Hand-over after visiting the toy company.

They want a ready-to-fly toy quadcopter shaped like a swept-wing jet bomber, with a lit plume of mist at the tail. It is for children who fly at home and in the garden. They make most of their own parts and boards, buy in motors and cells, and assemble at benches with hand tools. They want no skilled setting there. Volume is 100,000 a year.

What they need:
- It packs in their existing tray, 370 x 310 mm and 60 mm deep. The buyer may fit one piece at home without tools.
- It weighs no more than 100 g with its water.
- It flies for 8 minutes on one 3.7 V cell, drawing 14 W on average.
- It flies from their 2.4 GHz transmitter, out to 100 m.
- It charges from their 5 V USB lead, which ends in a two-way socket of 2 mm pitch.
- It carries at least 3.5 ml of water for the mist. It must fly level with the water full or gone.
- It rolls on a hard floor on its own wheels.
- It survives a 1 m drop onto a wooden floor without shedding small parts.
- The power button takes a 10 N press.
- It meets EN 71 and EN 62115. The rotors are guarded at their edges, and the battery opens only with a tool, with no loose screw.

The cost aim is 10 dollars at the factory gate, without transmitter and lead. They sell on looks: from the side and above it must read as a jet first and a quadcopter second.

**Design reasoning**

A hundred grams on four rotors is 25 gf each, and that sizes most of this aircraft. The other hard cases are a child's finger on a rotor mount, a 1 m drop (about 1 J), and a centre of mass that moves as the water goes.

**Four rotors inside a jet's outline**

A square pattern would put two ducts beside the nose, where a swept jet is slim. I turn it into a plus: one rotor ahead of the middle, one behind, one in each wing root. The axes lie at 57 mm fore and aft and 51 mm to each side, so neighbours are √(57² + 51²) = 76.5 mm apart. With 68 mm duct bores, about 8 mm of material is left between them. Front and rear rotors turn clockwise, the side ones anticlockwise. Their speeds do all the steering, so wings and tail need no moving surfaces.

The propellers are 56 mm across and clear the bore by about 6 mm. That is too wide for the duct to add much thrust. It is a guard, and it forgives a bent arm.

For the body I compare a thin plastic shell with moulded bead foam. A shell needs joined halves and cracks at a wing tip. Foam takes the drop by yielding, and one moulding gives wings, ducts, wire grooves and the board's room. At 100,000 a year, steam moulding pays for its tools. Everything but the nose tip's socket must then draw up or down from a parting that lies 31 mm above the floor along deck and wings, 27 mm at the nose and up to 43 mm at the tail, with 1.5° on most outside walls and 1° in the ducts. Pockets under the wings and tailplane save weight.

The aircraft is 330 mm long and spans 281 mm. Without its fin it stands 52 mm high, with it 78 mm, so the fin is the piece that travels loose. Its barbed tab pushes into the tailplane.

**Small motors, wide propellers**

The cost aim rules out brushless motors with four speed controllers. I use brushed coreless motors, 7 x 20 mm, each switched by one transistor. From its 56,000 rpm free speed at 3.7 V, such a motor gives 0.62 mN m per ampere. Hover at 23 gf takes about 1.5 mN m at 15,300 rpm. Driven directly, the motor would draw 1.5 / 0.62 + 0.1 = 2.5 A and burn 2.5² x 0.77 ohm = 4.8 W in its winding. Through 11 teeth on 23 it draws 1.4 A and loses 1.5 W. The gears earn their place. At the 1.75 A limit the rotor has 2.0 mN m and 17,400 rpm, and I estimate 30 gf of lift.

The gears are module 0.4, which sets motor and rotor 6.8 mm apart. The pinion is bought in acetal and the wheel moulded in nylon. A 1 mm stainless shaft, headed from wire, knurled and ground, runs in two oiled bronze bushes. Thrust pushes the wheel's hub up against the upper bush. The tooth force is only 2.0 / 4.6 = 0.43 N.

**One frame, four alike drives**

Four loose pods set in foam would each find their own angle. One ABS frame carries all four gear cases on arms from a central ring, 38.6 x 26.8 mm with a 1.8 mm wall. The arms are channels open downward, 5.8 mm high, and hide the motor leads. Thrust hardly loads them. A 10 N finger on a pod, 38 mm out from the ring, gives 380 N mm on a section modulus of about 12.7 mm³, or 30 MPa. ABS, which yields at about 40 MPa, bears that in the arm. The ring's wall takes half of it to each side in twist: 190 N mm / 5.1 mm³ = 37 MPa in shear, where ABS yields at about 23. Without counting on the foam, the wall must grow to about 3 mm, and the board's room with it. The arm would not bear the 30 N or so that pulls a propeller off, so the pod must be held for that job.

Each motor sits in a nylon cup, because of its heat, and the cup snaps under its gear case with two loops and a pin. All four drives share the same mouldings, gears and bushes. The motors come in two senses of rotation, told apart by the colours of their leads, and the polypropylene propellers in two hands; pips on the clockwise ones match pips on their arms.

The frame goes into the foam from below. A top cover comes from above, and two screws draw the two together. The lower cover closes the belly and holds the cell. These are ABS injection mouldings with walls of about 1 to 1.8 mm.

**Cell, board and leads**

The 0.5 Ah cell, the heaviest bought piece at 13.5 g, lies under the middle. It lifts out with its plug for charging. The door hooks in at the rear and closes with an M1.6 screw; the screw's neck turns in an eye too small for its thread, so it stays in the door.

The board lies on the frame's ring, above the cell. It carries radio, gyro, barometer, motor switches with a main transistor ahead of them, and the mist driver. The aerial is a 31 mm wire, a quarter wave at 2.4 GHz, under the roof of the board's room. Motor leads plug in from below. Lamp and mist leads lie in grooves under the foam.

**Mist without upsetting the balance**

A heater would cost watts that I don't have. A piezo mesh disc takes 1.5 W. The tank hangs under the tail and slopes 15° down to the rear, so nearly all the water runs to the disc. Behind the cap its bore holds π x 6.9² x 27 = 4.0 ml. The filler is underneath, clear of the rotors, so the aircraft is filled belly up. Two silicone rings hold the disc by its rim.

The water sits far aft. A solid rubber nose tip helps to offset the unit, and I share the error: the centre of mass lies about 2.5 mm ahead of the middle when dry and 2 mm behind it when full. The rear rotor then gives 26 gf.

**Building and opening it**

Pinions, wheels, motors and cups are built up first, then snapped to the frame; the board is screwed on and the motors plugged in. The six-way lamp plug can take 20 N to push in, which the board's two screws must hold. Glazing, lamps, mist unit, frame, covers and legs go into the foam in that order, then tailplane and propellers. The cell and door come last. For a motor change the door and cell come out first. Four screws then free both covers, and once the lamp and mist plugs are pulled the frame comes down.

**Against the brief**

- Tray: met, at 330 x 281 x 52 mm with the fin loose. The 40 mm left in length take the fin and the charger.
- Mass: not shown yet, though the charger stays on the ground. The budget is 85 g dry and 89 g with water. I size the rotors for 93 g dry, in case the foam comes out heavy, and 97 g wet would pass by only 3 g. The first mouldings must be weighed, and the foam made lighter if they exceed that.
- 14 W: missed. Hover at 23 gf takes 4 x 1.4 A x 3.15 V = 17.6 W in the motors, and the mist adds 1.5 W.
- 8 minutes: missed. 1.85 Wh / 17.6 W gives about 6 minutes without mist. At 85 g it would be about 7. Both drain the cell flat, yet the rear rotor's 26 gf takes a cell of 3.7 V, which still has a sixth of its charge. With mist, 8 minutes take 19.1 W x 8 / 60 = 2.55 Wh on top of that sixth: a 0.83 Ah cell, some 9 g heavier, when I have 3 g in hand. Would the buyer take 19 W and, from 5/6 of 1.85 Wh, at most 5 minutes?
- Range of 100 m: to be tested.
- Charging: to be tested. 5 V straight onto a lithium cell can start a fire, and a plug of 2.4 x 4.8 mm would fit the lead's socket. The cell's plug measures 2.8 x 5.2 mm and doesn't go in. Between the two goes a small in-line charger, bought to order and packed in the box, with a plug for the lead and a socket for the cell. It stops at 4.2 V, which leaves it 0.8 V of the lead's 5 V to regulate with. At 0.25 A it sheds at most (5 - 3) x 0.25 = 0.5 W, and a charge takes 0.5 / 0.25 = 2 hours and a little more. Its stop at 4.2 V and its warmth are to be tested before release.
- No skilled setting: met for the gears, whose centres the mouldings fix. The mist nozzle needs a jig while its cement sets.
- Water: met, 4.0 ml where 3.5 ml is asked.
- Level flight, full and dry: to be tested. Four rotors lift about 120 gf with 3.7 V at the motors, only 1.24 times 97 g, and less as the cell sags. With the cell at 3.7 V the rear rotor spends all it has on its 26 gf, and nothing is left to lift the tail in a gust. The controller must land it sooner, or the tail lose mass, or a stronger motor go in; which of these is to be worked out before moulds are ordered.
- Rolling: met on a hard floor, with 11.5 mm wheels and 3.7 mm under the legs' cheeks, the lowest points beside the wheels.
- 1 m drop: to be tested, above all the arms and the glued legs.
- 10 N on the button: the board, as a strip 24 mm in span and 37 mm wide, sees 60 N mm / 4 mm³ = 15 MPa, which is low beside the 300 MPa or so that FR4 bears. The switch itself is to be tested.
- EN 71 and EN 62115: not shown until a test house has tried the whole toy, with blocked rotors too. Edge guards and captive screw are there. The ducts are open above and below, as is usual with edge guards, and 68 mm lets a child's finger in. Whether a blade at full speed breaks skin is to be tested, and its edges made blunter if it does; the pack warns to keep fingers, hair and eyes away.
- Jet first: the outline and glazing serve it, but the buyer must judge.
- 10 dollars: not costed; the sum, charger included, is due before moulds are ordered. Brushed motors, four alike drives and snap fits serve it.

One more trade-off: the power button only puts the controller to sleep. Unplugging the cell is what breaks the whole circuit. A motor transistor that fails closed would keep its rotor turning, so a main transistor sits in the motors' common feed, and button and transmitter can both open it. With 3 milliohms it costs 5.6 A x 0.003 ohm = 0.02 V in hover.

Not yet in the model that follows:

- The buyer's answer on watts and minutes, due before the lower cover's mould is cut.
- The thicker wall of the frame's ring, and the larger room for the board.
- The cure for the rear rotor's lack of reserve.
- The in-line charger, which must fit beside the fin in the tray.

design.py (build123d, millimetres) builds the pieces and their assembly, and ends with product, the parts list, where each made piece names the folder of its shop programs. Its other words: bodies: what moves as one, the first standing still; joins: how the copies of a body hold; joints: a tree, each at 0 in the pose drawn; holds_by: the pair that keeps a setting, or hand, or load; stops: copies that meet at the end of a range; couples: gears, screws, belts and cables; followers: pushed along until they touch; rolls: how it runs on the floor; cables: drawn only; order: each copy with the way it comes from, and how far; show: about six seconds of the product at work; along: threaded on before the wire is fixed; yearly: how many are made in a year; spec: the ratings, loads, sizes and flows of such a product; drives: what moves each axis; balances: it walks, flies, swims or balances. Part 1 of 2:

FILE: design.py
"""Style foam toy quadcopter: four geared rotors in ducts, three wheels and a tail mister."""

import functools
import math
from bisect import bisect
from itertools import accumulate

from build123d import *

# The nose points to -x and the left wing to -y; the origin lies on the floor under the middle of the rotors.

# ---- Rotor pattern
ROTOR_X, ROTOR_Y = 57, 51
# name: (direction of the arm, its length, hand: 1 turns anticlockwise from above)
ROTORS = {"front": (180, ROTOR_X, -1), "left": (270, ROTOR_Y, 1), "rear": (0, ROTOR_X, -1), "right": (90, ROTOR_Y, 1)}
DUCT_R, DUCT_WALL = 34, 6

# ---- Foam body
FOAM_DRAFT = 1.5
PARTING = 31  # the widest line of deck, wings and nozzles
DECK_TOP, DECK_UNDER, KEEL = 39.5, 23, 20
DECK_EDGE = 1.5
DECK = [(-109, 10), (-101, 15), (-101, 24), (-56, 60), (46, 59), (46, 41), (57, 38.5)]  # right half, from the front
DECK_CORNERS = [0, 6, 6, 8, 3.5, 5, 0]
DECK_RISE = [(30, DECK_UNDER), (61, 28.5)]  # y, z: the underside climbs toward the wings
FRONT_RING = (43, 18.3)  # outer radius, underside
FRONT_SEAM, FRONT_SLIT = (23.6, 0.4), (26, 26.4)  # in the front duct's wall: the seam's height and step; the slits' angle and top
KEEL_PLAN = [(-50, 30), (-26, 39), (33, 39), (35, 22)]
BELLY_RECESS = [(29, 16.3), (13, 21)]  # half lengths and half widths of the cross that takes the battery box
INTAKE = (-60, -20, 38, 52, 18)  # x0, x1, y0, y1, underside
WING_RING = (37.5, 26, 36.5)  # outer radius, underside, top behind the wing
NOSE_JOINT, NOSE_Z = -169, 27
# x, half width, underside, top, fullness above and below, height of the widest line
FUSELAGE = [
    (NOSE_JOINT, 6.8, 20.5, 33.7, (2, 2), NOSE_Z),
    (-158, 9.3, 19.7, 37, (1.9, 2.1), NOSE_Z),
    (-146, 11.2, 19.5, 40.5, (1.9, 2.2), NOSE_Z),
    (-142, 11.7, 19.5, 45, (1.9, 2.2), NOSE_Z),
    (-136, 12.3, 19.5, 49, (2.1, 2.2), NOSE_Z),
    (-126, 13, 20.3, 50.5, (2.1, 2.1), NOSE_Z),
    (-110, 13.7, 21, 51, (2.15, 2.1), NOSE_Z),
    (-84, 15, 21, 52, (2.15, 2.1), NOSE_Z),
]
BOOM = [
    (80, 19, 23.5, 46.5, (2, 2.4), PARTING),
    (92, 17.5, 23.5, 46.5, (2.1, 2.4), PARTING),
    (102, 15, 25.5, 47.5, (2.3, 2.2), 34),
    (116, 12.8, 29.5, 48, (2.5, 2.1), 38),
    (140, 8.3, 37, 48, (2.5, 2), 43),
]
# y, leading edge, trailing edge, underside, top, fullness
WING = [(56, -48, 25.5, 26, 38.5, 4.5), (85, -23.5, 34.2, 26, 38.3, 4), (110, -2.3, 41.8, 27, 36, 3), (140.3, 23.5, 51.8, 28, 33.8, 2.8)]
# crests on the deck: x, then (y, z) from the middle outward
SPINE = [
    (-40, [(0, 51.5), (7, 50.2), (13, 46.4), (18, 42.4), (26, 39)]),
    (0, [(0, 51.3), (7, 50), (13, 45.5), (18, 41.8), (26, 39)]),
    (40, [(0, 49), (7, 48.3), (13, 45), (18, 41.8), (26, 39)]),
]
NOSE_BLEND = [(-99, [(0, 44), (7, 43), (12, 40.3), (15, 39.2), (18, 38.5)]), (-78, [(0, 50), (7, 48.5), (13, 45), (19, 41.3), (26, 39)])]
TAIL_BLEND = [(76, [(0, 45.5), (7, 45), (14, 42.6), (21, 40.2), (28, 39)]), (93, [(0, 45.5), (5, 44.5), (9, 42.5), (12, 40.5), (14, 38.5)])]
NOZZLE_Y = (42.3, 52.6)
NOZZLE = [(44, 4.9), (62, 4.7), (62.5, 4.1), (73.8, 3.3)]  # x, radius
WING_POCKET = [(90, -12, 29, 33.8), (131, 20, 44, 30.7)]
LINE_W, LINE_DEPTH = 1, 0.6
DECK_LINES = [
    [(-93.9, 4), (-93.7, 22), (-56.5, 53), (-38, 53)],
    [(-70, 37), (-59, 39.5), (-42, 39.5)],
    [(30.5, 24.5), (41.2, 36), (41.2, 53), (36.5, 53)],
    [(35.5, 39.5), (39.5, 39.5)],
    [(36.5, 46.2), (39.5, 46.2)],
    [(-10, 5.5), (13, 7.3), (15.5, 9.5), (21, 9.5)],
    [(-21.5, 9), (-16, 9), (-12, 7.5)],
    [(5, 9), (10, 9.5), (7, 12.5)],
    [(120, 10.8), (101, 12.3), (99.5, 14.5)],
]
WING_LINES = [[(16, 100), (27, 100), (41.5, 137), (41.5, 139.7)], [(-19.5, 89), (-5, 89)], [(27, 80), (32, 80)], [(-2.5, 109), (0.5, 109)], [(2.5, 115), (5.5, 115)], [(28.5, 137), (28.5, 139.7)]]
WING_NOTCHES = [[(-6, 109), (-1.9, 109)], [(-1, 115), (3.2, 115)], [(31.8, 80), (35, 80)], [(28.5, 139.4), (28.5, 142)], [(41.5, 139.4), (41.5, 142)]]  # where the lines run round the edges
FOAM_SQUEEZE = 0.3  # between the top cover and the lower cover
CAVITY = (19.6, 13.7, 38.5)  # half length, half width, roof of the room for the board
VAULT = (18.5, [(0, 44.5), (7.5, 44.5), (12.8, 40.3), (12.9, 38)], 4.6)  # over that room: half length, (y, z), radius of the button's guide
WIRE_GROOVE, WIRE_ROOF, WIRE_ROOF_RING, WIRE_ROOF_AFT = 1.8, 26.2, 26.1, (30.5, 35.8)

# ---- Nose tip and glazing
NOSE_TIP = [(0, 6.3), (-6, 5.1), (-10, 3.5), (-12.3, 0)]  # x from the joint, radius
NOSE_PEG = (7, 14)  # diameter, length
WINDSCREEN = [(-145.5, 0), (-145, 4), (-142.5, 7.8), (-135, 9.3), (-135, 4.5), (-137, 2.2), (-137.3, 0)]  # right half, from above
WINDSCREEN_PILLAR = [(-145, 5.3), (-136.5, 2.8)]
WINDSCREEN_T = 3.4  # measured upright
WINDSCREEN_SILL = [(-150, 38), (-142, 38), (-132, 40)]  # x, z
WINDOW_AT, WINDOW_LEAN, WINDOW_YAW = (-123, 7.9, 44.6), 38, 3
WINDOW = [(-5.6, -2.6), (5.6, 0), (5.6, 3), (-5.6, 2.1)]
WINDOW_T, WINDOW_CORNER = 0.5, 0.8

# ---- Tail
TAIL_SEAT, TAILPLANE_Z, FIN_SEAT = 46, 48.8, 51
TAILPLANE = [(0, 105, 143, 45.5, 52, 3), (20, 116, 146, 46.2, 51.6, 3), (42, 128, 149.3, 46.6, 51, 3)]
TAILPLANE_LINES = [[(133, 32), (147, 32)], [(115, 17), (128, 17)], [(140, 13), (142, 30)], [(128.5, 7), (128.5, 11.5)]]
TAILPLANE_POCKET = ([(115, 10), (140, 10), (144, 36), (129, 36)], 48.2)  # under each half: plan, roof
FIN = [(TAIL_SEAT - 1, 89.5, 143.5, 3.1), (62, 108.5, 147.3, 2.7), (78.3, 126.5, 151, 2.3)]  # z, leading edge, trailing edge, half thickness
FIN_LINES = [[(126, 70), (148, 70)], [(139, 62.5), (146, 62.5)]]
BULLET = (93, 148.3, 3.5, 49.3)  # x0, x1, radius, height
FIN_ROOT = (107, 141.5, 7.2)  # the tailplane's seat under the fin: x0, x1, width
FIN_TAB = (112, 130, 4, 41.5)  # x0, x1, thickness, lower end
FIN_BARB, FIN_SQUEEZE = 0.7, 0.3  # the tab is squeezed in the tailplane, and hooks under it

# ---- Mouldings and screws
WALL, DRAFT = 0.95, 1
SHUT_OFF = 3.2  # degrees, on the windows where the halves of a mould pass each other
SCREW_D, SCREW_L, SCREW_HEAD = 1.7, 6, (3.2, 1.4)
PILOT, CLEAR, BOSS = 1.35, 2, 4.2

# ---- Rotor drive: x runs from the rotor's axis toward the middle of the aircraft
MODULE, PINION_TEETH, GEAR_TEETH, SHIFT, BACKLASH = 0.4, 11, 23, 0.3, 0.1
MOTOR_X = MODULE * (PINION_TEETH + GEAR_TEETH) / 2
MOTOR_D, MOTOR_L, MOTOR_SHAFT_OUT, MOTOR_Z = 7, 20, 5, 29  # 720 coreless motor; z of its front face
SHAFT_D, SHAFT_L, SHAFT_Z, PRESS = 1, 12, 26.2, 0.05
COLLAR_D, COLLAR_Z = 1.8, (28.65, 29.15)  # the gear is pressed down on it, and it takes the push that fits a propeller
KNURL = (3.5, 5.9)  # along the shaft, under the gear
PROPELLER_PRESS = 0.05  # on the plain end of the shaft: it pulls off with about 30 N
MOTOR_STOP = (3.05, 0.2, 40, 95)  # radius, gap over the can, angles of the two ribs that keep the motor down
BUSH_D, BUSH_L, BUSH_Z, BUSH_PRESS = 2.4, 1.5, (27, 32.5), (0.06, 0.036)  # in the cup and in the frame
PINION_Z = (30, MOTOR_Z + MOTOR_SHAFT_OUT)  # a flat ram presses it flush with the shaft's end
GEAR_Z, GEAR_HUB_Z = (30.25, 32.25), (COLLAR_Z[1], 32.35)
FRAME_UNDER, FRAME_TOP, CASE_TOP = 26.5, 32.3, 33.9
CASE_CEILING = CASE_TOP - 1.2  # the spokes over it take the pull that draws a propeller off
CASE_R, CASE_MOTOR_R = 6.6, 4.7
BEARING_BOSS_R, BEARING_BOSS_TOP = 2.15, 34.9
CASE_WINDOW = (2.3, 5, 55, 168)  # radii, angles
LUG_X, LUG_R, LUG_TOP, LUG_PIN = -8, 1.7, 28.7, 1.3
BARB_W, BARB_OUT, BARB_TOP, BARB_PLAY = 1.8, 0.5, 31.4, 0.1
LOOP_W, LOOP_T, LOOP_TOP = 5, 0.8, 32.5
ARM_HALF, CHANNEL_HALF = (2.3, 1.6), (1.3, 0.6)  # half widths below and above
NOTCH_H = 1.6  # where the leads pass under the frame's ring
CUP_UNDER, SLEEVE_END = FRAME_UNDER - 1, 8.1
SLIT_W, SLIT_Z = 1, (12.3, 23.5)
SEAT_L, SEAT_PRESS, GRIP_RIBS, GRIP_RIB_W = 2.8, 0.08, 4, 0.6  # the motor's seat
WIRE_DUCT = (12.9, 1.6, 17)  # how far it reaches in x, width inside, lower end
CUP_TAIL = 18
HUB_R, HUB_Z, HUB_VENT = 1.9, (35.4, 37.3, 39), 0.6  # foot, widest, top
BLADES = 3
# along the blade, leading edge (y, z), trailing edge (y, z)
BLADE = [(1.1, (1.2, 38.2), (-1.1, 37.5)), (3.5, (2, 38.3), (-2, 36.9)), (8.4, (2.8, 38.3), (-5.7, 35.1)), (26.2, (5.6, 37.8), (-1.5, 34.9)), (27.4, (5, 37.7), (-1.3, 34.9)), (27.9, (3.6, 37.3), (-0.5, 35.3))]
PIP_R, PIP_H, PIP_X = 0.7, 0.4, (9.5, 14)  # pips under the clockwise blades and on their arms tell which goes where
BLADE_T, BLADE_EDGE, CAMBER = 0.95, 0.6, 0.06  # the blades' thickness

# ---- Middle of the frame, board and covers
RING, RING_WALL = (19.3, 13.4, 3.5), 1.8  # half length, half width, corner; the wall carries the arms in torsion
AERIAL_RELIEF = (1.1, 1.2)  # in the ring's top, for the aerial's solder joint: radius, depth
BOSS_X, BOSS_Y = 15.8, 9.9
BOARD_SCREWS = [(-BOSS_X, BOSS_Y), (BOSS_X, -BOSS_Y)]
BELLY_SCREWS = [(-BOSS_X, -BOSS_Y), (BOSS_X, BOSS_Y)]
BOARD = (18.6, 12.7, 3, 0.8)  # half length, half width, corner, thickness
BOARD_TOP = FRAME_TOP + BOARD[3]
BUTTON_X, POST_PITCH = -1, 21.6
POSTS = [(BUTTON_X + side * POST_PITCH / 2, 0) for side in (-1, 1)]
TOP_COVER = [(-16.3, 0), (-12.8, 3.8), (12.8, 3.8), (16.3, 0)]  # right half, about the button
TOP_COVER_Z = (49.6, 51.4)
POST_BORE, TONGUE_T = 1.8, 1.6
BUTTON_D, BUTTON_FLANGE, BUTTON_STEM, BUTTON_TRAVEL, BUTTON_PLAY = 4.8, 6.2, 2.2, 0.2, 0.4
SWITCH = (3, 2.5, 1.2, 1.6, 1.5)  # length, width, case height, height, plunger diameter
# 1.25 mm pitch sockets under the board: (ways, x, y)
SOCKETS = {"front": (2, -14, -4.8), "left": (2, -2.5, -8), "rear": (2, 14, 4.8), "right": (2, 0, 5.2), "lamps": (6, -7.5, 10), "mist": (4, 7, 10)}
SOCKET_PITCH, SOCKET_W, SOCKET_H, SOCKET_OFF, PLUG_OUT = 1.25, 3.2, 4.2, -0.45, 1.2  # 1.25 mm pitch wire-to-board standard
BATTERY_PADS, AERIAL_PAD = [(10.2, -10), (6.4, -10)], (-17, 4.5)
BELLY = (-23.5, 27, 15.8, 13.5)  # x0, x1, half width, rim
CEILING, BELLY_GRIP = DECK_UNDER - WALL, 1.2
DOOR_SCREW_X, DOOR_TONGUE = -20.8, (7, 14.8)  # tongue: width, underside
DOOR_SCREW, INSERT, INSERT_PRESS = (1.6, 6, 3.2, 1.3), (2.6, 3), 0.08  # M1.6: diameter, length, head; its insert
DOOR_PITCH, DOOR_NECK, DOOR_EYE = 0.35, (1.1, 3.6), 1.35  # the screw's neck turns in the door's eye, which its thread can't fall through
INSERT_Z = BELLY[3] + 2.5  # the loosened thread has room between the insert and the door
DOOR_VENTS = (7, 4.6, 2, 20)  # count, pitch, width, length
CELL_RIB_END = 17.9  # the cell's leads pass under these ribs
CELL = (37, 25, 7.5, -18)  # length, width, thickness, front end
CELL_PAD = (10, 20, 1.5, 2)  # length, width, thickness, corner
BATTERY_PLUG_X, BATTERY_SOCKET, BATTERY_PLUG = 22.4, (3.6, -6, 2, 6), (2.8, -2, 8, 5.2)  # thickness, y0, y1, height; 2 mm pitch; the plug is too large for the charging lead's socket
PLUG_GRIP = (3.6, 1.2)  # a ridge at the plug's end, for finger and thumb: thickness, length
LEAD_SLOT = (0, 10, -14.4, -10.2)  # the battery socket, on its leads from the board, is threaded through it

# ---- Landing gear
WHEEL_D, WHEEL_W, WHEEL_RIM, WHEEL_HUB, SPOKES = 11.5, 1.8, 1.2, (3.6, 2.6), 4
AXLE_D, AXLE_L, AXLE_Z, AXLE_PRESS = 1.5, 6, WHEEL_D / 2, 0.02
LEGS = {"nose": (-101.5, 0), "left": (38.3, -47.3), "right": (38.3, 47.3)}
LEG_HEAD = (6.6, 12, 12.4, 24)  # length, width, underside, seat
LEG_WALL = 1.2
LEG_TAB = (3.6, 8)  # length of its flanges, and height
LEG_SLOT, CHEEK_FLUTE = (1.4, 14, 19), (2.2, 0.4)  # width, foot and top; width and depth
CHEEK = (4.8, 1.5, 3.4, 3.7)  # width, inner and outer face, lower end

# ---- Lamps
CHIN_X, CHIN_R, CHIN_Z, CHIN_SEAT = -119.5, 7.5, 18, 25
WING_LAMP = (-54.8, 46.5, 20.2)  # its lens looks forward out of the intake's face
CHIN_LAMP, CHIN_BOSS = (CHIN_X, 0, 22), (5.2, 21)  # it hangs in the dome from a boss of foam: radius, underside
LED_D, LED_FLANGE, LED_H, LED_LEGS, LED_PITCH = 3, 3.8, 5.2, 2, 2.5  # T-1 lamp

# ---- Mister: z runs aft along its axis, x up
MISTER_AT, MISTER_TILT = (88.6, 0, 29.4), 15
TANK_R, TANK_Z = 8, (1.6, 30.5)
NOZZLE_R, NOZZLE_Z = 10.3, (28.5, 43)
SEAL_ROOM, SEAL_R, SEAL_T, SEAL_BORE = 2.6, 7.9, 1.2, 5.6  # each seal's lip is squeezed 17%
PORT_R, SPRAY_R, LEAD_HOLE = 4.5, 2.5, (4.3, 0.9)  # the tank's port; the nozzle shows only the mesh, and covers the leads' joints
DISC_D, DISC_T = 13.8, 0.6
DISC_Z = TANK_Z[1] + WALL + SEAL_ROOM / 2
BULKHEAD_Z = TANK_Z[1] + WALL + SEAL_ROOM
CLIP_Z, CLIP_WALL, CLIP_MOUTH, CLIP_LUG, CLIP_PRELOAD = (8, 24), 1.2, 13.2, (2, 1.5), 0.15
CAP_SPIGOT, CAP_LUG = 1.8, (6.3, 7.7, 4.4, 0.9)  # lug: from and to above the axis, width, height
CAP_VENT = (0.5, 5.4)  # diameter, and height above the axis: lets air in, too fine to let water out
FILLER_Z, FILLER_R, FILLER_FACE = 22.5, 2.3, 9.2  # the filler is under the tank, clear of the rotors
PLUG_DEPTH, PLUG_SQUEEZE, PLUG_TAB = 3.2, 0.25, (5, 1.4, 8)  # tab: width, thickness, length
TETHER, ANCHOR_R = (11, 2.4, 0.7), 0.8  # the plug's strap: length, width, thickness; the hole for its barb
MIST_LAMP = (NOZZLE_R + 1, 0, 37.3)


# ---------------------------------------------------------------- shared shapes
def section(x, y0, y1, z0, z1, n, mid, slope):
    """The outline across X: y0 to y1 wide at height mid, z0 to z1 high, of fullness n; both halves lean in by slope."""
    y, half, edges = (y0 + y1) / 2, (y1 - y0) / 2, []
    for high, power in zip((z1 - mid, z0 - mid), n):
        lean = min(slope * abs(high), 0.6 * half)
        turns = [k * math.pi / 400 for k in range(401)]
        rise = [abs(math.sin(t)) ** (2 / power) if 0 < k < 400 else 0 for k, t in enumerate(turns)]
        fine = [Vector(x, y + (half - lean * r) * math.copysign(abs(math.cos(t)) ** (2 / power), math.cos(t)), mid + high * r) for t, r in zip(turns, rise)]
        run = [0, *accumulate((b - a).length for a, b in zip(fine, fine[1:]))]
        steps = [run[-1] * (k / 12 + (1 - math.cos(math.pi * k / 12))) / 3 for k in range(13)]
        spots = [(bisect(run, s) - 1, s) for s in steps[1:-1]]
        points = [fine[0], *(fine[i] + (fine[i + 1] - fine[i]) * ((s - run[i]) / (run[i + 1] - run[i])) for i, s in spots), fine[-1]]
        ways = [Vector(0, -lean, way * high).normalized() * run[-1] for way in (1, -1)]
        edges.append(Edge.make_spline(points, ways, parameters=[s / run[-1] for s in steps], scale=False))
    return Wire(edges)


def rounded_end(row, depth, edge):
    """Rows that close a body over depth, with an edge radius; edge is its size across and in height."""
    x, y0, y1, z0, z1, n, mid = row
    return [(x - depth * (1 - math.sqrt(1 - f * f)), y0 + edge[0] * (1 - f), y1 - edge[0] * (1 - f), z0 + edge[1] * (1 - f), z1 - edge[1] * (1 - f), n, mid) for f in (1, 0.95, 0.85, 0.7, 0.5, 0.25)]


def even(rows, count):
    """Rows at even steps, on curves that pass through the given ones and never overshoot them."""
    flat = [(*r[:5], *r[5], r[6]) for r in rows]
    steps = [math.hypot(b[0] - a[0], max(abs(v - u) for u, v in zip(a[1:5], b[1:5]))) for a, b in zip(flat, flat[1:])]
    rates = [[(v - u) / h for u, v in zip(a, b)] for a, b, h in zip(flat, flat[1:], steps)]
    slopes = [rates[0], *([2 * p * q / (p + q) if p * q > 0 else 0 for p, q in zip(a, b)] for a, b in zip(rates, rates[1:])), rates[-1]]
    out = []
    for i in range(count):
        s, k = i * sum(steps) / (count - 1), 0
        while k < len(steps) - 1 and s > steps[k]:
            s, k = s - steps[k], k + 1
        t, h = s / steps[k], steps[k]
        r = [(1 + 2 * t) * (1 - t) ** 2 * a + t * (1 - t) ** 2 * h * p + t * t * (3 - 2 * t) * b + t * t * (t - 1) * h * q for a, b, p, q in zip(flat[k], flat[k + 1], slopes[k], slopes[k + 1])]
        out.append((*r[:5], (r[5], r[6]), r[7]))
    return out


def sculpt(rows, count, at=Plane.XY, tip=None):
    """A smooth solid along X through rows (x, y0, y1, z0, z1, fullness, widest line); tip: (depth, (across, height)) rounds its far end."""
    if tip:
        a, b = rows[-2:]
        back = lambda by: [v + (u - v) * by / (b[0] - a[0]) for u, v in zip(a[:5], b[:5])]
        ends = [(e[0], *(s + v - w for s, v, w in zip(back(b[0] - e[0])[1:], e[1:5], b[1:5])), *b[5:]) for e in rounded_end(b, *tip)]
        rows = [*rows[:-1], (*back(tip[0] + 2), *b[5:]), *ends]
    return Solid.make_loft([at * section(*r, math.tan(math.radians(2 * FOAM_DRAFT))) for r in even(rows, count)])


def round_rows(rows):
    return [(x, -half, half, z0, z1, n, mid) for x, half, z0, z1, n, mid in rows]


def aerofoil(rows, mid, count, tip):
    """A wing that reaches out to +y."""
    return sculpt([(y, -te, -le, z0, z1, (n, n), mid) for y, le, te, z0, z1, n in rows], count, Plane.XY.rotated((0, 0, 90)), tip)


def crest(rows):
    """A ridge along X that runs out into the deck on both sides."""
    wires = []
    for x, half in rows:
        points = [Vector(x, y, z) for y, z in both_sides(half)]
        foot = [Vector(x, p.Y, PARTING + 3) for p in (points[-1], points[0])]
        wires.append(Wire([Edge.make_spline(points, parameters=list(range(len(points)))), *Wire.make_polygon([points[-1], *foot, points[0]], close=False).edges()]))
    return Solid.make_loft(wires)


def both_sides(half):
    return [(-a, b) for a, b in half[:0:-1]] + list(half)


def whole(half):
    """The closed outline of a plan whose right half is given."""
    return [(x, -y) for x, y in half if y] + list(half[::-1])


def pair(shape):
    return [shape, shape.mirror(Plane.XZ)]


def outline(points, radii=None):
    """A flat face through points, anticlockwise, with rounded corners."""
    face = Face(Wire.make_polygon([(*p, 0) for p in points]))
    face = face if face.normal_at().Z > 0 else Face(Wire.make_polygon([(*p, 0) for p in points[::-1]]))
    for point, radius in zip(points, radii or []):
        if radius:
            face = face.fillet_2d(radius, [face.vertices().sort_by_distance((*point, 0))[0]])
    return face


def oblong(x0, x1, y0, y1, radius=0):
    return outline([(x0, y0), (x1, y0), (x1, y1), (x0, y1)], [radius] * 4)


def disc(radius, x=0, y=0):
    return Face(Wire.make_circle(radius, Plane((x, y, 0))))


def strip(points, width):
    """A band of that width along a broken line."""
    path = [Vector(*p) for p in points]
    ways = [(b - a).normalized() for a, b in zip(path, path[1:])]
    mitres = [(a + b).normalized().cross(Vector(0, 0, 1)) * (width / (a + b).length) for a, b in zip([ways[0], *ways], [*ways, ways[-1]])]
    return outline([(v.X, v.Y) for v in [p + m for p, m in zip(path, mitres)] + [p - m for p, m in zip(path, mitres)][::-1]])


def prism(face, z0, z1, draft=0):
    """A face drawn from height z0 to z1; with draft it narrows on the way."""
    face = face.translate((0, 0, z0))
    if not draft:
        return Solid.extrude(face, (0, 0, z1 - z0))
    straight = Solid.extrude(face, (0, 0, z1 - z0))
    walls = [f for f in straight.faces() if abs(f.normal_at().Z) < 0.5]
    return straight.draft(walls, Plane((0, 0, z0), z_dir=(0, 0, z1 - z0)), draft)


def waisted(face, z0, mid, z1, draft):
    """A face drawn both ways from height mid."""
    return prism(face, mid, z0, draft).fuse(prism(face, mid, z1, draft))


def turned(profile, x=0, y=0):
    """A round solid about an upright axis, from (radius, z) points."""
    closed = [(0, profile[0][1])] * bool(profile[0][0]) + list(profile) + [(0, profile[-1][1])] * bool(profile[-1][0])
    return Solid.revolve(Face(Wire.make_polygon([(r, 0, z) for r, z in closed])), 360, Axis.Z).translate((x, y, 0))


def post(radius, z0, z1, draft=0, x=0, y=0):
    return turned([(radius, z0), (radius - abs(z1 - z0) * math.tan(math.radians(draft)), z1)], x, y)


def grooves(lines, skin, z0, z1):
    """Panel lines that follow the upper face of skin."""
    sunk = skin.translate((0, 0, -LINE_DEPTH))
    return Part([prism(strip(line, LINE_W), z0, z1) for line in lines]).cut(sunk).solids()


def rotor_at(name):
    angle, length, _ = ROTORS[name]
    return round(length * math.cos(math.radians(angle))), round(length * math.sin(math.radians(angle)))


def along_x(points, x0, x1):
    """A section of (y, z) points drawn along X."""
    return Solid.extrude(Face(Wire.make_polygon([(x0, y, z) for y, z in points])), (x1 - x0, 0, 0))


def along_y(points, y0, y1):
    """A section of (x, z) points drawn along Y."""
    return Solid.extrude(Face(Wire.make_polygon([(x, y0, z) for x, z in points])), (0, y1 - y0, 0))


def sector(r0, r1, a0, a1):
    spot = lambda r, a: Vector(r, 0, 0).rotate(Axis.Z, a)
    arcs = [Edge.make_three_point_arc(spot(r, a0), spot(r, (a0 + a1) / 2), spot(r, a1)) for r in (r0, r1)]
    return Face(Wire([*arcs, *(Edge.make_line(spot(r0, a), spot(r1, a)) for a in (a0, a1))]))


def pod_place(name):
    """From the coordinates of a rotor drive to those of the aircraft."""
    return Pos(*rotor_at(name), 0) * Rot(0, 0, ROTORS[name][0] + 180)


# ---------------------------------------------------------------- foam
@functools.cache
def fuselage():
    return sculpt(round_rows(FUSELAGE), 34)


@functools.cache
def boom():
    return sculpt(round_rows(BOOM), 26, tip=(7, (5, 3.5)))


@functools.cache
def wing():
    return aerofoil(WING, PARTING, 44, (4, (4, 2)))


def deck():
    (y0, z0), (y1, z1) = DECK_RISE
    plan = outline(whole(DECK), DECK_CORNERS + DECK_CORNERS[::-1])
    rise = along_x([(y0, z0), (y1, z1), (y1, z0 - 1), (y0, z0 - 1)], -110, 50)
    slabs = []
    for face in (plan, disc(DUCT_R + DUCT_WALL, ROTOR_X)):
        upper = prism(face, PARTING, DECK_TOP, FOAM_DRAFT)
        lower = prism(face, PARTING, DECK_UNDER, FOAM_DRAFT)
        slabs += [upper.fillet(DECK_EDGE, upper.edges().group_by(Axis.Z)[-1]), lower.cut(*pair(rise)) if face is plan else lower]
    return slabs[0].fuse(*slabs[1:]).clean()


def mock_nozzle(y):
    solid = turned([(r, x) for x, r in NOZZLE])
    solid = solid.fillet(1.5, solid.edges().filter_by(GeomType.CIRCLE).sort_by(Axis.Z)[-1:])
    return solid.rotate(Axis.Y, 90).translate((0, y, PARTING))


def duct(name):
    flare = lambda z: DUCT_R + abs(z - PARTING) * math.tan(math.radians(DRAFT))
    seam, step = FRONT_SEAM
    skirt = [(flare(KEEL - 5) + step, KEEL - 5), (flare(seam) + step, seam), (flare(seam), seam)] if name == "front" else [(flare(KEEL - 5), KEEL - 5)]
    return turned([*skirt, *((flare(z), z) for z in (PARTING, DECK_TOP + 16))], *rotor_at(name))


def window_plane(side):
    normal = Vector(0, side * math.cos(math.radians(WINDOW_LEAN)), math.sin(math.radians(WINDOW_LEAN)))
    lengthwise, normal = (v.rotate(Axis.Z, side * WINDOW_YAW) for v in (Vector(1, 0, 0), normal))
    return Plane((WINDOW_AT[0], side * WINDOW_AT[1], WINDOW_AT[2]), x_dir=lengthwise, z_dir=-side * normal)


def mister_plane():
    return Plane(MISTER_AT, x_dir=Vector(0, 0, 1).rotate(Axis.Y, MISTER_TILT), z_dir=Vector(1, 0, 0).rotate(Axis.Y, MISTER_TILT))


def arch(radius, start, length, tilt=0):
    """A round bed along X that is open downward."""
    slope = math.tan(math.radians(tilt))
    crown = Edge.make_ellipse(radius * math.hypot(1, slope), radius, Plane((0, 0, 0), x_dir=(0, 0, 1), z_dir=(1, 0, 0)), -90, 90)
    walls = Wire.make_polygon([(0, radius, 0), (0, radius + 0.4, -12), (0, -radius - 0.4, -12), (0, -radius, 0)], close=False)
    return Solid.extrude(Face(Wire([crown, *walls.edges()])), (length, 0, -length * slope)).translate(start)


def saddle(radius, x0, x1):
    """The mister's bed under the tail boom."""
    return arch(radius, (x0, 0, MISTER_AT[2] - (x0 - MISTER_AT[0]) * math.tan(math.radians(MISTER_TILT))), x1 - x0, MISTER_TILT)


def lamp_bed(x, y, z):
    return [arch(LED_D / 2 + 0.05, (x - LED_H - 0.5, y, z), LED_H), arch(LED_FLANGE / 2 + 0.15, (x - 1.1, y, z), LED_LEGS + 4.6)]


def chin_pockets():
    """The dome's seat, round the lamp's boss, and the lamp's bore."""
    low, flange, legs = KEEL - 4, LED_FLANGE / 2, LED_PITCH / 2 + 0.4
    seat = post(CHIN_R + 0.3, low, CHIN_SEAT, DRAFT, CHIN_X).cut(post(CHIN_BOSS[0], CHIN_SEAT, CHIN_BOSS[1], FOAM_DRAFT, CHIN_X))
    return [seat, turned([(flange + 0.15, low), (flange + 0.03, CHIN_LAMP[2]), (legs + 0.05, CHIN_LAMP[2]), (legs, WIRE_ROOF + 0.2)], CHIN_X)]


def vault():
    half_x, half, guide = VAULT
    return along_x(both_sides(half), -half_x, half_x).cut(post(guide, CAVITY[2] - 1, DECK_TOP + 8, -FOAM_DRAFT, BUTTON_X))


def round_duct(centre_x, radius, angles):
    return [(centre_x + radius * math.cos(math.radians(a)), radius * math.sin(math.radians(a))) for a in angles]


# the ways of the leads under the foam, in plan
WEB_R = math.hypot(ROTOR_X, ROTOR_Y) / 2  # from a rotor to the middle of the web between two ducts
LAMP_WAY = [(-11, 11.5), (-16.5, 15.2), (-20, 17.5), *round_duct(-ROTOR_X, WEB_R, (42, 52))]
WING_LAMP_WAY = [*round_duct(-ROTOR_X, WEB_R, (59,)), (-38.3, 36.5), (-39, 41), (-41.3, 44.8), (-45, WING_LAMP[1]), (-49.8, WING_LAMP[1])]
CHIN_LAMP_WAY = [*round_duct(-ROTOR_X, WEB_R + 0.4, range(62, 163, 10)), (-95, 8.6), (-97.7, 6.85), (-104.6, 6.85), (-108.4, 2.2), (-111, 0.4), (-114, 0), (CHIN_X + 1, 0)]
MIST_WAY = [(11, 11.5), (20, 17.5), *round_duct(ROTOR_X, WEB_R, (138, 128))]
MIST_WAY_RING = [*round_duct(ROTOR_X, DUCT_R + DUCT_WALL / 2, (*range(118, 27, -10), 22)), (92.9, 11.7)]
MIST_WAY_AFT = [(95.5, 11, 25.1), (99, 11, 26.2), (104, 10.4, 28), (109, 8.4, 29.8), (114, 5.8, 31.3), (119.5, 3.2, 33.1)]  # with the leads' heights
MIST_LAMP_ROOM = (119, 131, -2.8, 4.6)


def leg_plan(name, ahead, margin):
    (x, y), half_x, half_y = LEGS[name], LEG_HEAD[0] / 2, LEG_HEAD[1] / 2
    return oblong(x - half_x - ahead, x + half_x + margin, y - half_y - margin, y + half_y + margin)


def wing_pocket():
    (y0, front0, rear0, roof0), (y1, front1, rear1, roof1) = WING_POCKET
    plan = outline([(front0, y0), (rear0, y0), (rear1, y1), (front1, y1)], [3] * 4)
    return prism(plan, DECK_UNDER, roof0 + 1, FOAM_DRAFT) & along_x([(y0, DECK_UNDER - 1), (y1, DECK_UNDER - 1), (y1, roof1), (y0, roof0)], front0, rear1)


@functools.cache
def body_skin():
    """The foam body's outside, with its ducts and panel lines."""
    ring_r, ring_under, ring_top = WING_RING
    x0, x1, y0, y1, intake_under = INTAKE
    ring = prism(disc(ring_r, 0, ROTOR_Y), PARTING - 0.5, ring_under, FOAM_DRAFT)
    ring_behind = prism(disc(ring_r, 0, ROTOR_Y), PARTING - 0.5, ring_top, FOAM_DRAFT) & prism(oblong(22, 45, ROTOR_Y, 90), 0, 50)
    intake = prism(oblong(x0, x1, y0, y1, 2), PARTING - 2, intake_under, FOAM_DRAFT)
    with BuildPart() as middle:
        add(deck())
        add([crest(SPINE), crest(NOSE_BLEND), crest(TAIL_BLEND)])
        add(fuselage())
        add(boom().cut(prism(oblong(70, 150, -20, 20), TAIL_SEAT, 60)))
    with BuildPart() as skin:
        add(middle.part)
        add([side for line in grooves(DECK_LINES, middle.part, PARTING + 5, 60) for side in pair(line)], mode=Mode.SUBTRACT)
        add(prism(disc(FRONT_RING[0], -ROTOR_X), DECK_UNDER + 3.5, FRONT_RING[1], FOAM_DRAFT))
        add(prism(outline(whole(KEEL_PLAN)), DECK_UNDER + 3, KEEL, FOAM_DRAFT))
        add([side for shape in (intake, ring, *(mock_nozzle(y) for y in NOZZLE_Y)) for side in pair(shape)])
        add(pair(ring_behind))
        add(pair(prism(leg_plan("right", 1.2, 3.4), PARTING - 2, LEG_HEAD[3], FOAM_DRAFT)))
        add(pair(wing().cut(*grooves(WING_LINES, wing(), PARTING + 0.8, DECK_TOP + 1), *(prism(strip(line, LINE_W + 0.1), DECK_UNDER, DECK_TOP) for line in WING_NOTCHES))))
        add([duct(name) for name in ROTORS], mode=Mode.SUBTRACT)
        slit = prism(oblong(DUCT_R - 1, DUCT_R + LINE_W, -LINE_W / 2, LINE_W / 2), KEEL - 1, FRONT_SLIT[1], 0.7)
        add(pair(slit.rotate(Axis.Z, FRONT_SLIT[0]).translate((-ROTOR_X, 0, 0))), mode=Mode.SUBTRACT)
    return skin.part.solid()


def top_cover_plan(play=0):
    return outline(whole([(BUTTON_X + x + math.copysign(play, x), y + play * bool(y)) for x, y in TOP_COVER]))


def upper_pockets():
    """What the mould's upper half forms: the seat of the top cover, the bores under it and the fin's socket."""
    seat, roof = TOP_COVER_Z[0], CAVITY[2]
    bores = [post(BOSS / 2 + 0.4, seat + 1, roof - 1, DRAFT, x, y) for x, y in POSTS]
    well = turned([(BUTTON_STEM / 2 + 0.4, roof - 1), (BUTTON_STEM / 2 + 0.55, seat - 2), (BUTTON_FLANGE / 2 + 0.5, seat - 2), (BUTTON_FLANGE / 2 + 0.55, seat + 1)], BUTTON_X)
    return [prism(top_cover_plan(0.4), seat + FOAM_SQUEEZE, seat + 4), *bores, well, fin_slot(FIN_BARB + 0.3, TAIL_SEAT + 1, FIN_TAB[3] - 0.2)]


def lower_pockets():
    """What the mould's lower half forms: the board's room, the arms' slots, seats and wire grooves."""
    half_x, half_y, roof = CAVITY
    low, aft = KEEL - 4, [(x, y - 0.9) for x, y, _ in MIST_WAY_AFT]
    slot = [(ARM_HALF[0] + 0.5, low), (ARM_HALF[0] + 0.1, FRAME_UNDER), (ARM_HALF[1] + 0.1, FRAME_TOP)]
    slot = along_x(slot + [(-y, z) for y, z in slot[::-1]], DUCT_R - ROTOR_X - 3, ROTOR_X - DUCT_R + 3)
    groove = lambda way, top=WIRE_ROOF, width=WIRE_GROOVE: prism(strip(way, width), low, top, 0.7)
    return [
        *(prism(oblong(-x, x, -y, y), low, DECK_UNDER, DRAFT) for x, y in BELLY_RECESS),
        prism(oblong(-half_x, half_x, -half_y, half_y, RING[2]), DECK_UNDER - 1, roof, 0.7), vault(), slot, slot.rotate(Axis.Z, 90),
        prism(leg_plan("nose", 0.6, 0.6), low, LEG_HEAD[3], DRAFT), *(leg_tab(0.03).translate((x, y, 0)) for x, y in LEGS.values()),
        *pair(wing_pocket()), *chin_pockets(), groove(LAMP_WAY + CHIN_LAMP_WAY),
        groove(WING_LAMP_WAY, WIRE_ROOF - 0.1), groove(LAMP_WAY + WING_LAMP_WAY).mirror(Plane.XZ), *(side for bed in lamp_bed(*WING_LAMP) for side in pair(bed)),
        groove(MIST_WAY), groove([(33, 29.8), *MIST_WAY_RING, (94.6, 11.1)], WIRE_ROOF_RING),
        groove([(92, 10.1), *aft[1:3], (108, 7.9)], WIRE_ROOF_AFT[0], 2 * WIRE_GROOVE), groove([(106.5, 8.2), *aft[3:], (120.5, 1.9)], WIRE_ROOF_AFT[1] - 0.5, 2 * WIRE_GROOVE + 0.2),
        prism(oblong(*MIST_LAMP_ROOM, 1), low, WIRE_ROOF_AFT[1], 0.7),
    ]


def mister_beds():
    """For the nozzle, the clip and the tank."""
    front, rear = (MISTER_AT[0] + z for z in CLIP_Z)
    return [saddle(NOZZLE_R + 0.4, 113, 131), saddle(TANK_R + CLIP_WALL + 0.12, front - 2, rear + 3.5), saddle(TANK_R + 0.3, MISTER_AT[0] - 3, 114)]


def windscreen_seat():
    sill = along_y([*WINDSCREEN_SILL, (WINDSCREEN_SILL[-1][0], NOSE_Z), (WINDSCREEN_SILL[0][0], NOSE_Z)], -15, 15)
    return [fuselage().translate((0, 0, -WINDSCREEN_T)), sill]


def glazing_recesses():
    recess = window_plane(-1) * prism(outline(WINDOW), -WINDOW_T / 2, 3, -45)
    return [windscreen_plan(0.4).cut(*windscreen_seat()), *pair(recess)]


def nose_socket():
    diameter, length = NOSE_PEG
    return turned([(diameter / 2 + 0.1, -1), (diameter / 2 - 0.25, length + 0.3)]).rotate(Axis.Y, 90).translate((NOSE_JOINT, 0, NOSE_Z))


@functools.cache
def make_body():
    with BuildPart() as body:
        add(body_skin())
        for bed in mister_beds():
            add(bed, mode=Mode.SUBTRACT)
        add([*lower_pockets(), *upper_pockets(), *glazing_recesses(), nose_socket()], mode=Mode.SUBTRACT)
    return body.part


def make_nose_tip():
    with BuildPart() as tip:
        with BuildSketch():
            with BuildLine():
                Spline(*NOSE_TIP, tangents=((-1, -0.15), (0, -1)))
                Polyline(NOSE_TIP[-1], (NOSE_PEG[1], 0), (NOSE_PEG[1], NOSE_PEG[0] / 2 - 0.3), (0, NOSE_PEG[0] / 2), NOSE_TIP[0])
            make_face()
        revolve(axis=Axis.X)
    return tip.part


def windscreen_plan(play=0):
    plan = outline(whole(WINDSCREEN))
    return prism(Face(plan.outer_wire().offset_2d(play, Kind.INTERSECTION)) if play else plan, NOSE_Z + 4, 60)


def make_windscreen():
    with BuildPart() as screen:
        add(windscreen_plan() & fuselage())
        for pillar in pair(prism(strip(WINDSCREEN_PILLAR, 1), NOSE_Z + 4, 60)):
            add(pillar.cut(fuselage().translate((0, 0, -0.3))), mode=Mode.SUBTRACT)
        add(windscreen_seat(), mode=Mode.SUBTRACT)
    return screen.part


def make_side_window():
    with BuildPart() as pane:
        with BuildSketch(Plane.XY.offset(-WINDOW_T / 2)):
            add(outline(WINDOW, [WINDOW_CORNER] * 4))
        extrude(amount=WINDOW_T)
    return pane.part


def fin_tab():
    """A barb at each end hooks under the tailplane; the lower end is tapered to find the slot."""
    x0, x1, thick, low = FIN_TAB
    hook = TAIL_SEAT - 0.05
    end = [(0, FIN_SEAT + 1), (0, hook), (FIN_BARB, hook), (FIN_BARB, hook - 1), (-FIN_BARB, low)]
    side = along_y([(x1 + out, z) for out, z in end] + [(x0 - out, z) for out, z in end[::-1]], -thick, thick)
    return side & along_x(both_sides([(0, low - 1), (thick / 2 - 0.6, low - 1), (thick / 2, low + 1.5), (thick / 2, FIN_SEAT + 2)]), x0 - 2, x1 + 2)


def fin_slot(room, top, bottom):
    x0, x1, thick, _ = FIN_TAB
    half = (thick - FIN_SQUEEZE) / 2
    return prism(oblong(x0 - room, x1 + room, -half, half), bottom, top, -0.6)


def make_tailplane():
    x0, x1, width = FIN_ROOT
    half = aerofoil(TAILPLANE, TAILPLANE_Z, 30, (5, (5, 1.3)))
    half = half.cut(*grooves(TAILPLANE_LINES, half, TAILPLANE_Z + 0.8, 55), prism(outline(TAILPLANE_POCKET[0], [3] * 4), TAIL_SEAT - 2, TAILPLANE_POCKET[1], FOAM_DRAFT))
    with BuildPart() as tail:
        add(pair(half.cut(prism(oblong(90, 160, -1, width / 2), 40, 60))))
        add(prism(oblong(x0, x1, -width / 2, width / 2), TAIL_SEAT, FIN_SEAT))
        add(prism(oblong(90, 160, -30, 30), 40, TAIL_SEAT), mode=Mode.SUBTRACT)
        add(fin_slot(0, FIN_SEAT, TAIL_SEAT), mode=Mode.SUBTRACT)
    return tail.part


def make_fin():
    x0, x1, radius, height = BULLET
    upright = Plane((0, 0, 0), x_dir=(0, 0, 1), z_dir=(0, 1, 0))
    blade = sculpt([(z, le, te, -t, t, (3, 3), 0) for z, le, te, t in FIN], 30, upright, (4, (4, 1.3)))
    bullet = turned([(radius - 0.6, x0), (radius, x0 + 20), (radius, x1)])
    bullet = bullet.fillet(2.5, bullet.edges().filter_by(GeomType.CIRCLE).sort_by(Axis.Z)[::2])
    with BuildPart() as fin:
        add(blade)
        for line in FIN_LINES:
            groove = prism(strip(line, LINE_W), 1, 5).rotate(Axis.X, 90).cut(blade.translate((0, LINE_DEPTH, 0)))
            add(pair(groove), mode=Mode.SUBTRACT)
        add(bullet.rotate(Axis.Y, 90).translate((0, 0, height)))
        add(prism(oblong(FIN_ROOT[0], FIN_ROOT[1], -10, 10), 40, FIN_SEAT), mode=Mode.SUBTRACT)
        add(prism(oblong(80, 160, -10, 10), 40, TAIL_SEAT), mode=Mode.SUBTRACT)
        add(prism(oblong(80, x0 - 1.5, -10, 10), 40, 60), mode=Mode.SUBTRACT)
        add(fin_tab())
    return fin.part


# ---------------------------------------------------------------- frame and rotor drives
def case_plan(inset=0):
    """The gear case from above: round the wheel and round the motor."""
    big, small = CASE_R - inset, CASE_MOTOR_R - inset
    lean = math.degrees(math.acos((big - small) / MOTOR_X))
    spot = lambda x, r, a: Vector(x, 0, 0) + Vector(r, 0, 0).rotate(Axis.Z, a)
    arcs = [Edge.make_three_point_arc(spot(x, r, lean), spot(x, r, middle), spot(x, r, -lean)) for x, r, middle in ((0, big, 180), (MOTOR_X, small, 0))]
    face = Face(Wire([*arcs, *(Edge.make_line(spot(0, big, a), spot(MOTOR_X, small, a)) for a in (lean, -lean))]))
    return face if face.normal_at().Z > 0 else -face


def ring_plan(inset=0):
    half_x, half_y, corner = RING
    return oblong(inset - half_x, half_x - inset, inset - half_y, half_y - inset, corner - inset)


def arm_end(name):
    """How far an arm reaches from its rotor's axis, to the outside of the frame's ring."""
    return ROTORS[name][1] - RING[ROTORS[name][0] % 180 // 90]


def arm_section(halves, top):
    return [(halves[0], FRAME_UNDER), (halves[1], top), (-halves[1], top), (-halves[0], FRAME_UNDER)]


def barb_sides():
    """They lean, as the halves of the mould shut on each other beside the barb."""
    half = BARB_W / 2 + (BARB_TOP - FRAME_UNDER) * math.tan(math.radians(SHUT_OFF))
    return prism(oblong(-half, half, CASE_R - 2, CASE_R + 2), FRAME_UNDER, BARB_TOP, SHUT_OFF)


def barb():
    ramp = [(CASE_R - 0.5, FRAME_UNDER), (CASE_R - 0.05, FRAME_UNDER), (CASE_R + BARB_OUT, BARB_TOP - 0.6), (CASE_R + BARB_OUT, BARB_TOP), (CASE_R - 0.5, BARB_TOP)]
    return along_x(ramp, -BARB_W, BARB_W) & barb_sides()


def bush_seat(z_mouth, z_floor, press):
    """A press seat for a bush, with a lead-in."""
    radius, way = (BUSH_D - press) / 2, math.copysign(1, z_floor - z_mouth)
    return turned([(radius + 0.2, z_mouth), (radius, z_mouth + 0.3 * way), (radius, z_floor)])


def gear_case():
    r0, r1, a0, a1 = CASE_WINDOW
    stop_r, stop_gap, *stop_angles = MOTOR_STOP
    with BuildPart() as case:
        add(prism(case_plan(), FRAME_UNDER, CASE_TOP, DRAFT))
        add(post(LUG_R, FRAME_UNDER, LUG_TOP, DRAFT, LUG_X))
        add(pair(barb()))
        add(prism(case_plan(WALL), FRAME_UNDER, CASE_CEILING, DRAFT), mode=Mode.SUBTRACT)
        add(pair(prism(sector(r0, r1, a0, a1), CASE_CEILING, CASE_TOP)), mode=Mode.SUBTRACT)
        add(pair(prism(sector(stop_r + 0.04, CASE_MOTOR_R - WALL / 2, *stop_angles), CASE_CEILING, MOTOR_Z + stop_gap, 0.6).translate((MOTOR_X, 0, 0))))
        add(post(stop_r, CASE_CEILING, CASE_TOP, 0, MOTOR_X), mode=Mode.SUBTRACT)
        add(post(BEARING_BOSS_R, BUSH_Z[1] + 0.1, BEARING_BOSS_TOP))
        add(bush_seat(BUSH_Z[1] + 0.1, BUSH_Z[1] + BUSH_L, BUSH_PRESS[1]), mode=Mode.SUBTRACT)
        add(post(SHAFT_D / 2 + 0.25, BUSH_Z[1], BEARING_BOSS_TOP), mode=Mode.SUBTRACT)
        add(post(LUG_PIN / 2 + 0.05, FRAME_UNDER, LUG_TOP, 0, LUG_X), mode=Mode.SUBTRACT)
    return case.part


def wire_channel(name):
    channel = along_x(arm_section(CHANNEL_HALF, FRAME_TOP - WALL), MOTOR_X + 2.5, arm_end(name) + 2)
    lintel = prism(oblong(arm_end(name) - 0.3, arm_end(name) + 3, -2, 2), FRAME_UNDER + NOTCH_H, FRAME_TOP, -DRAFT)
    return pod_place(name) * channel.cut(lintel)


def aerial_relief():
    radius, depth = AERIAL_RELIEF
    return post(radius, FRAME_TOP, FRAME_TOP - depth, SHUT_OFF, *AERIAL_PAD)


@functools.cache
def make_frame():
    case = gear_case()
    with BuildPart() as frame:
        add(prism(ring_plan(), FRAME_UNDER, FRAME_TOP, DRAFT))
        for name in ROTORS:
            add(pod_place(name) * along_x(arm_section(ARM_HALF, FRAME_TOP), MOTOR_X + CASE_MOTOR_R - 0.7, arm_end(name) + 0.5))
            add(pod_place(name) * case)
            if ROTORS[name][2] < 0:
                add(pod_place(name) * post(PIP_R, FRAME_TOP, FRAME_TOP + PIP_H, 20, PIP_X[1]))
        add([prism(ring_plan(RING_WALL), FRAME_UNDER, FRAME_TOP, DRAFT), aerial_relief()], mode=Mode.SUBTRACT)
        for x, y in BOARD_SCREWS + BELLY_SCREWS:
            add(post(BOSS / 2 + 0.4, FRAME_TOP, FRAME_UNDER, DRAFT, x, y))
            add(post(PILOT / 2 + 0.03, FRAME_UNDER, FRAME_TOP, 0.6, x, y), mode=Mode.SUBTRACT)
        # two tongues carry the screws of the top cover
        for x, _ in POSTS:
            way = math.copysign(1, x)
            add(prism(oblong(*sorted((x - way * BOSS / 2, way * (RING[0] - 0.5))), -BOSS / 2, BOSS / 2, 0.4), FRAME_TOP - TONGUE_T, FRAME_TOP))
            add(post(CLEAR / 2, FRAME_UNDER, FRAME_TOP, 0, x), mode=Mode.SUBTRACT)
        add([wire_channel(name) for name in ROTORS], mode=Mode.SUBTRACT)
    return frame.part


def cup_bore():
    """The motor's room: a seat at the bottom and crush ribs all the way up grip the can, and the wire duct runs beside it."""
    reach, width, _ = WIRE_DUCT
    radius, ledge = (MOTOR_D - SEAT_PRESS) / 2, MOTOR_Z - MOTOR_L
    seat = turned([(radius - 0.8, SLEEVE_END), (radius - 0.8, ledge), (radius, ledge), (radius, ledge + SEAT_L), (radius + 0.17, FRAME_UNDER - 0.5), (radius + 0.3, FRAME_UNDER)], MOTOR_X)
    rib = along_y([(radius - 0.005, ledge), (radius - 0.005, FRAME_UNDER - 1.5), (radius + 0.4, FRAME_UNDER - 0.6), (radius + 0.4, ledge)], -GRIP_RIB_W / 2, GRIP_RIB_W / 2)
    seat = seat.cut(*(rib.rotate(Axis.Z, 360 / GRIP_RIBS * (k + 0.5)).translate((MOTOR_X, 0, 0)) for k in range(GRIP_RIBS)))
    duct = prism(oblong(MOTOR_X, reach - WALL, -width / 2 - 0.2, width / 2 + 0.2), FRAME_UNDER, SLEEVE_END, 0.6)
    return [seat, duct]


def cup_slit():
    return prism(oblong(LUG_X - 20, MOTOR_X, -SLIT_W / 2, SLIT_W / 2), *SLIT_Z)

def loop_window():
    return prism(oblong(-BARB_W / 2 - 0.5, BARB_W / 2 + 0.5, CASE_R - 0.3, CASE_R + WALL + 0.5), CUP_UNDER, BARB_TOP + BARB_PLAY, SHUT_OFF)


@functools.cache
def make_motor_cup():
    reach, width, duct_end = WIRE_DUCT
    inner, arm = CASE_R + 0.05, ARM_HALF[0]
    with BuildPart() as cup:
        add(prism(case_plan(), CUP_UNDER, FRAME_UNDER))
        add(prism(oblong(LUG_X - LUG_R, 0, -LUG_R, LUG_R, LUG_R - 0.1), CUP_UNDER, FRAME_UNDER))
        add(prism(oblong(MOTOR_X, CUP_TAIL, -arm, arm), CUP_UNDER, FRAME_UNDER))
        add(post(CASE_MOTOR_R - 0.02, CUP_UNDER, SLEEVE_END, 0.65, MOTOR_X))
        add(prism(oblong(MOTOR_X, reach + 0.1, -width / 2 - WALL - 0.25, width / 2 + WALL + 0.25, 0.6), CUP_UNDER, duct_end, 0.6))
        # ears that straddle the arm, and the two snap loops
        add(pair(prism(oblong(CUP_TAIL - 3, CUP_TAIL, arm - 0.5, arm + 0.1 + WALL), CUP_UNDER, FRAME_UNDER)))
        add(pair(prism(oblong(CUP_TAIL - 3, CUP_TAIL, arm + 0.1, arm + 0.1 + WALL), FRAME_UNDER, FRAME_UNDER + 1.3)))
        add(pair(prism(oblong(-LOOP_W / 2, LOOP_W / 2, CASE_R - 1, inner + LOOP_T), CUP_UNDER, FRAME_UNDER)))
        add(pair(prism(oblong(-LOOP_W / 2, LOOP_W / 2, inner, inner + LOOP_T), FRAME_UNDER, LOOP_TOP, 0.6)))
        add(pair(loop_window()), mode=Mode.SUBTRACT)
        # spigot and pin set the two bushes in line
        add(prism(sector(CASE_R - 2 * WALL - 0.3, CASE_R - WALL - 0.05, 80, 280), FRAME_UNDER, FRAME_UNDER + 1.2, 3))
        add(turned([(LUG_PIN / 2, FRAME_UNDER), (LUG_PIN / 2, LUG_TOP - 0.5), (LUG_PIN / 2 - 0.15, LUG_TOP - 0.2)], LUG_X))
        add(post(BEARING_BOSS_R - 0.05, FRAME_UNDER, BUSH_Z[0] + BUSH_L - 0.1))
        add(bush_seat(BUSH_Z[0] + BUSH_L - 0.1, BUSH_Z[0], BUSH_PRESS[0]), mode=Mode.SUBTRACT)
        add(post(SHAFT_D / 2 + 0.25, CUP_UNDER, BUSH_Z[0]), mode=Mode.SUBTRACT)
        add([*cup_bore(), cup_slit()], mode=Mode.SUBTRACT)
    return cup.part


def gear_plan(teeth, shift):
    """Involute teeth of 20 degrees, one of them on +x."""
    pitch, pressure = MODULE * teeth / 2, math.radians(20)
    base, root, tip = pitch * math.cos(pressure), pitch + MODULE * (shift - 1.25), pitch + MODULE * (shift + 1)
    involute = lambda r: math.tan(a := math.acos(min(base / r, 1))) - a
    half = lambda r: math.degrees((MODULE * (math.pi / 2 + 2 * shift * math.tan(pressure)) - BACKLASH / 2) / (2 * pitch) + involute(pitch) - involute(r))
    spot = lambda r, a: Vector(r, 0, 0).rotate(Axis.Z, a)
    radii, step, edges = [base + (tip - base) * k / 4 for k in range(5)], 360 / teeth, []
    for middle in (k * step for k in range(teeth)):
        for side in (-1, 1):
            edges.append(Edge.make_line(spot(root, middle + side * half(root)), spot(base, middle + side * half(base))))
            edges.append(Edge.make_spline([spot(r, middle + side * half(r)) for r in radii]))
        edges.append(Edge.make_three_point_arc(*(spot(tip, middle + side * half(tip)) for side in (-1, 0, 1))))
        edges.append(Edge.make_three_point_arc(spot(root, middle + half(root)), spot(root, middle + step / 2), spot(root, middle + step - half(root))))
    return Face(Wire(edges))


def shaft_bore(z0, z1, diameter=SHAFT_D - PRESS):
    """A press fit on a 1 mm shaft, which enters at z0."""
    radius = diameter / 2
    return turned([(radius + 0.2, z0), (radius, z0 + 0.3), (radius, z1)])


@functools.cache
def make_spur_gear():
    with BuildPart() as gear:
        add(prism(gear_plan(GEAR_TEETH, -SHIFT), *GEAR_Z))
        add(post(BUSH_D / 2 + 0.2, *GEAR_HUB_Z))
        add(shaft_bore(*GEAR_HUB_Z), mode=Mode.SUBTRACT)
    return gear.part


def make_rotor_shaft():
    # the straight knurl under the gear is rolled, and drawn plain
    with BuildPart() as shaft:
        add(dowel(SHAFT_D, SHAFT_L))
        add(post(COLLAR_D / 2, *(z - SHAFT_Z for z in COLLAR_Z)))
    return shaft.part


def camber_line(row, lift=(0, 0)):
    """Leading edge, crown and trailing edge of a blade's section; lift raises its edges and its middle."""
    x, (y0, z0), (y1, z1) = row
    return [Vector(x, y0, z0 + lift[0]), Vector(x, (y0 + y1) / 2, (z0 + z1) / 2 + CAMBER * (y0 - y1) + lift[1]), Vector(x, y1, z1 + lift[0])]


def blade():
    sections = []
    for row in BLADE:
        upper, lower = (camber_line(row, (side * BLADE_EDGE / 2, side * BLADE_T / 2)) for side in (1, -1))
        sections.append(Wire([Edge.make_spline(upper, parameters=[0, 1, 2]), Edge.make_line(upper[2], lower[2]), Edge.make_spline(lower[::-1], parameters=[0, 1, 2]), Edge.make_line(lower[0], upper[0])]))
    return Solid.make_loft(sections, ruled=True)


@functools.cache
def make_propeller_ccw():
    foot, widest, top = HUB_Z
    with BuildPart() as propeller:
        add(turned([(HUB_R - 0.1, foot), (HUB_R, widest), (HUB_R - 0.05, top - 0.25), (HUB_R - 0.3, top)]))
        with PolarLocations(0, BLADES):
            add(blade())
        # the shaft's end stops on the bore's floor, which keeps the hub clear of the gear case
        add([shaft_bore(foot, SHAFT_Z + SHAFT_L, SHAFT_D - PROPELLER_PRESS), post(HUB_VENT / 2, foot, top)], mode=Mode.SUBTRACT)
    return propeller.part


def make_propeller_cw():
    with BuildPart() as propeller:
        add(make_propeller_ccw())
        mirror(about=Plane.XZ, mode=Mode.REPLACE)
        crown = camber_line(BLADE[2])[1]
        with PolarLocations(0, BLADES):
            add(post(PIP_R, crown.Z - 0.1, crown.Z - BLADE_T / 2 - PIP_H, 10, PIP_X[0], -crown.Y))
    return propeller.part


# ---------------------------------------------------------------- covers and board
def post_bore(x):
    return turned([(PILOT / 2 + 0.15, BOARD_TOP), (PILOT / 2, BOARD_TOP + 0.3), (PILOT / 2, BOARD_TOP + SCREW_L - 1), (POST_BORE / 2 - 0.12, BOARD_TOP + SCREW_L - 1), (POST_BORE / 2, TOP_COVER_Z[1])], x)


def make_top_cover():
    with BuildPart() as cover:
        with BuildSketch(Plane.XY.offset(TOP_COVER_Z[0])):
            add(top_cover_plan())
            with Locations((BUTTON_X, 0)):
                Circle(BUTTON_D / 2 + 0.2, mode=Mode.SUBTRACT)
        extrude(amount=TOP_COVER_Z[1] - TOP_COVER_Z[0])
        chamfer(cover.faces().sort_by(Axis.Z)[-1].outer_wire().edges(), 0.25)
        for x, _ in POSTS:
            add(post(BOSS / 2, TOP_COVER_Z[0], BOARD_TOP, 0.6, x))
            add(post_bore(x), mode=Mode.SUBTRACT)
    return cover.part


def make_power_button():
    under, top = TOP_COVER_Z[0] - BUTTON_PLAY, TOP_COVER_Z[1]
    with BuildPart() as button:
        with BuildSketch(Plane.XZ):
            with BuildLine():
                Polyline((0, BOARD_TOP + SWITCH[3]), (BUTTON_STEM / 2 - 0.15, BOARD_TOP + SWITCH[3]), (BUTTON_STEM / 2, under - WALL), (BUTTON_FLANGE / 2, under - WALL), (BUTTON_FLANGE / 2, under),
                         (BUTTON_D / 2, under), (BUTTON_D / 2, top), (BUTTON_D / 2 - 0.3, top + 0.2), (0, top + 0.2), close=True)
            make_face()
        revolve(axis=Axis.Z)
    return button.part
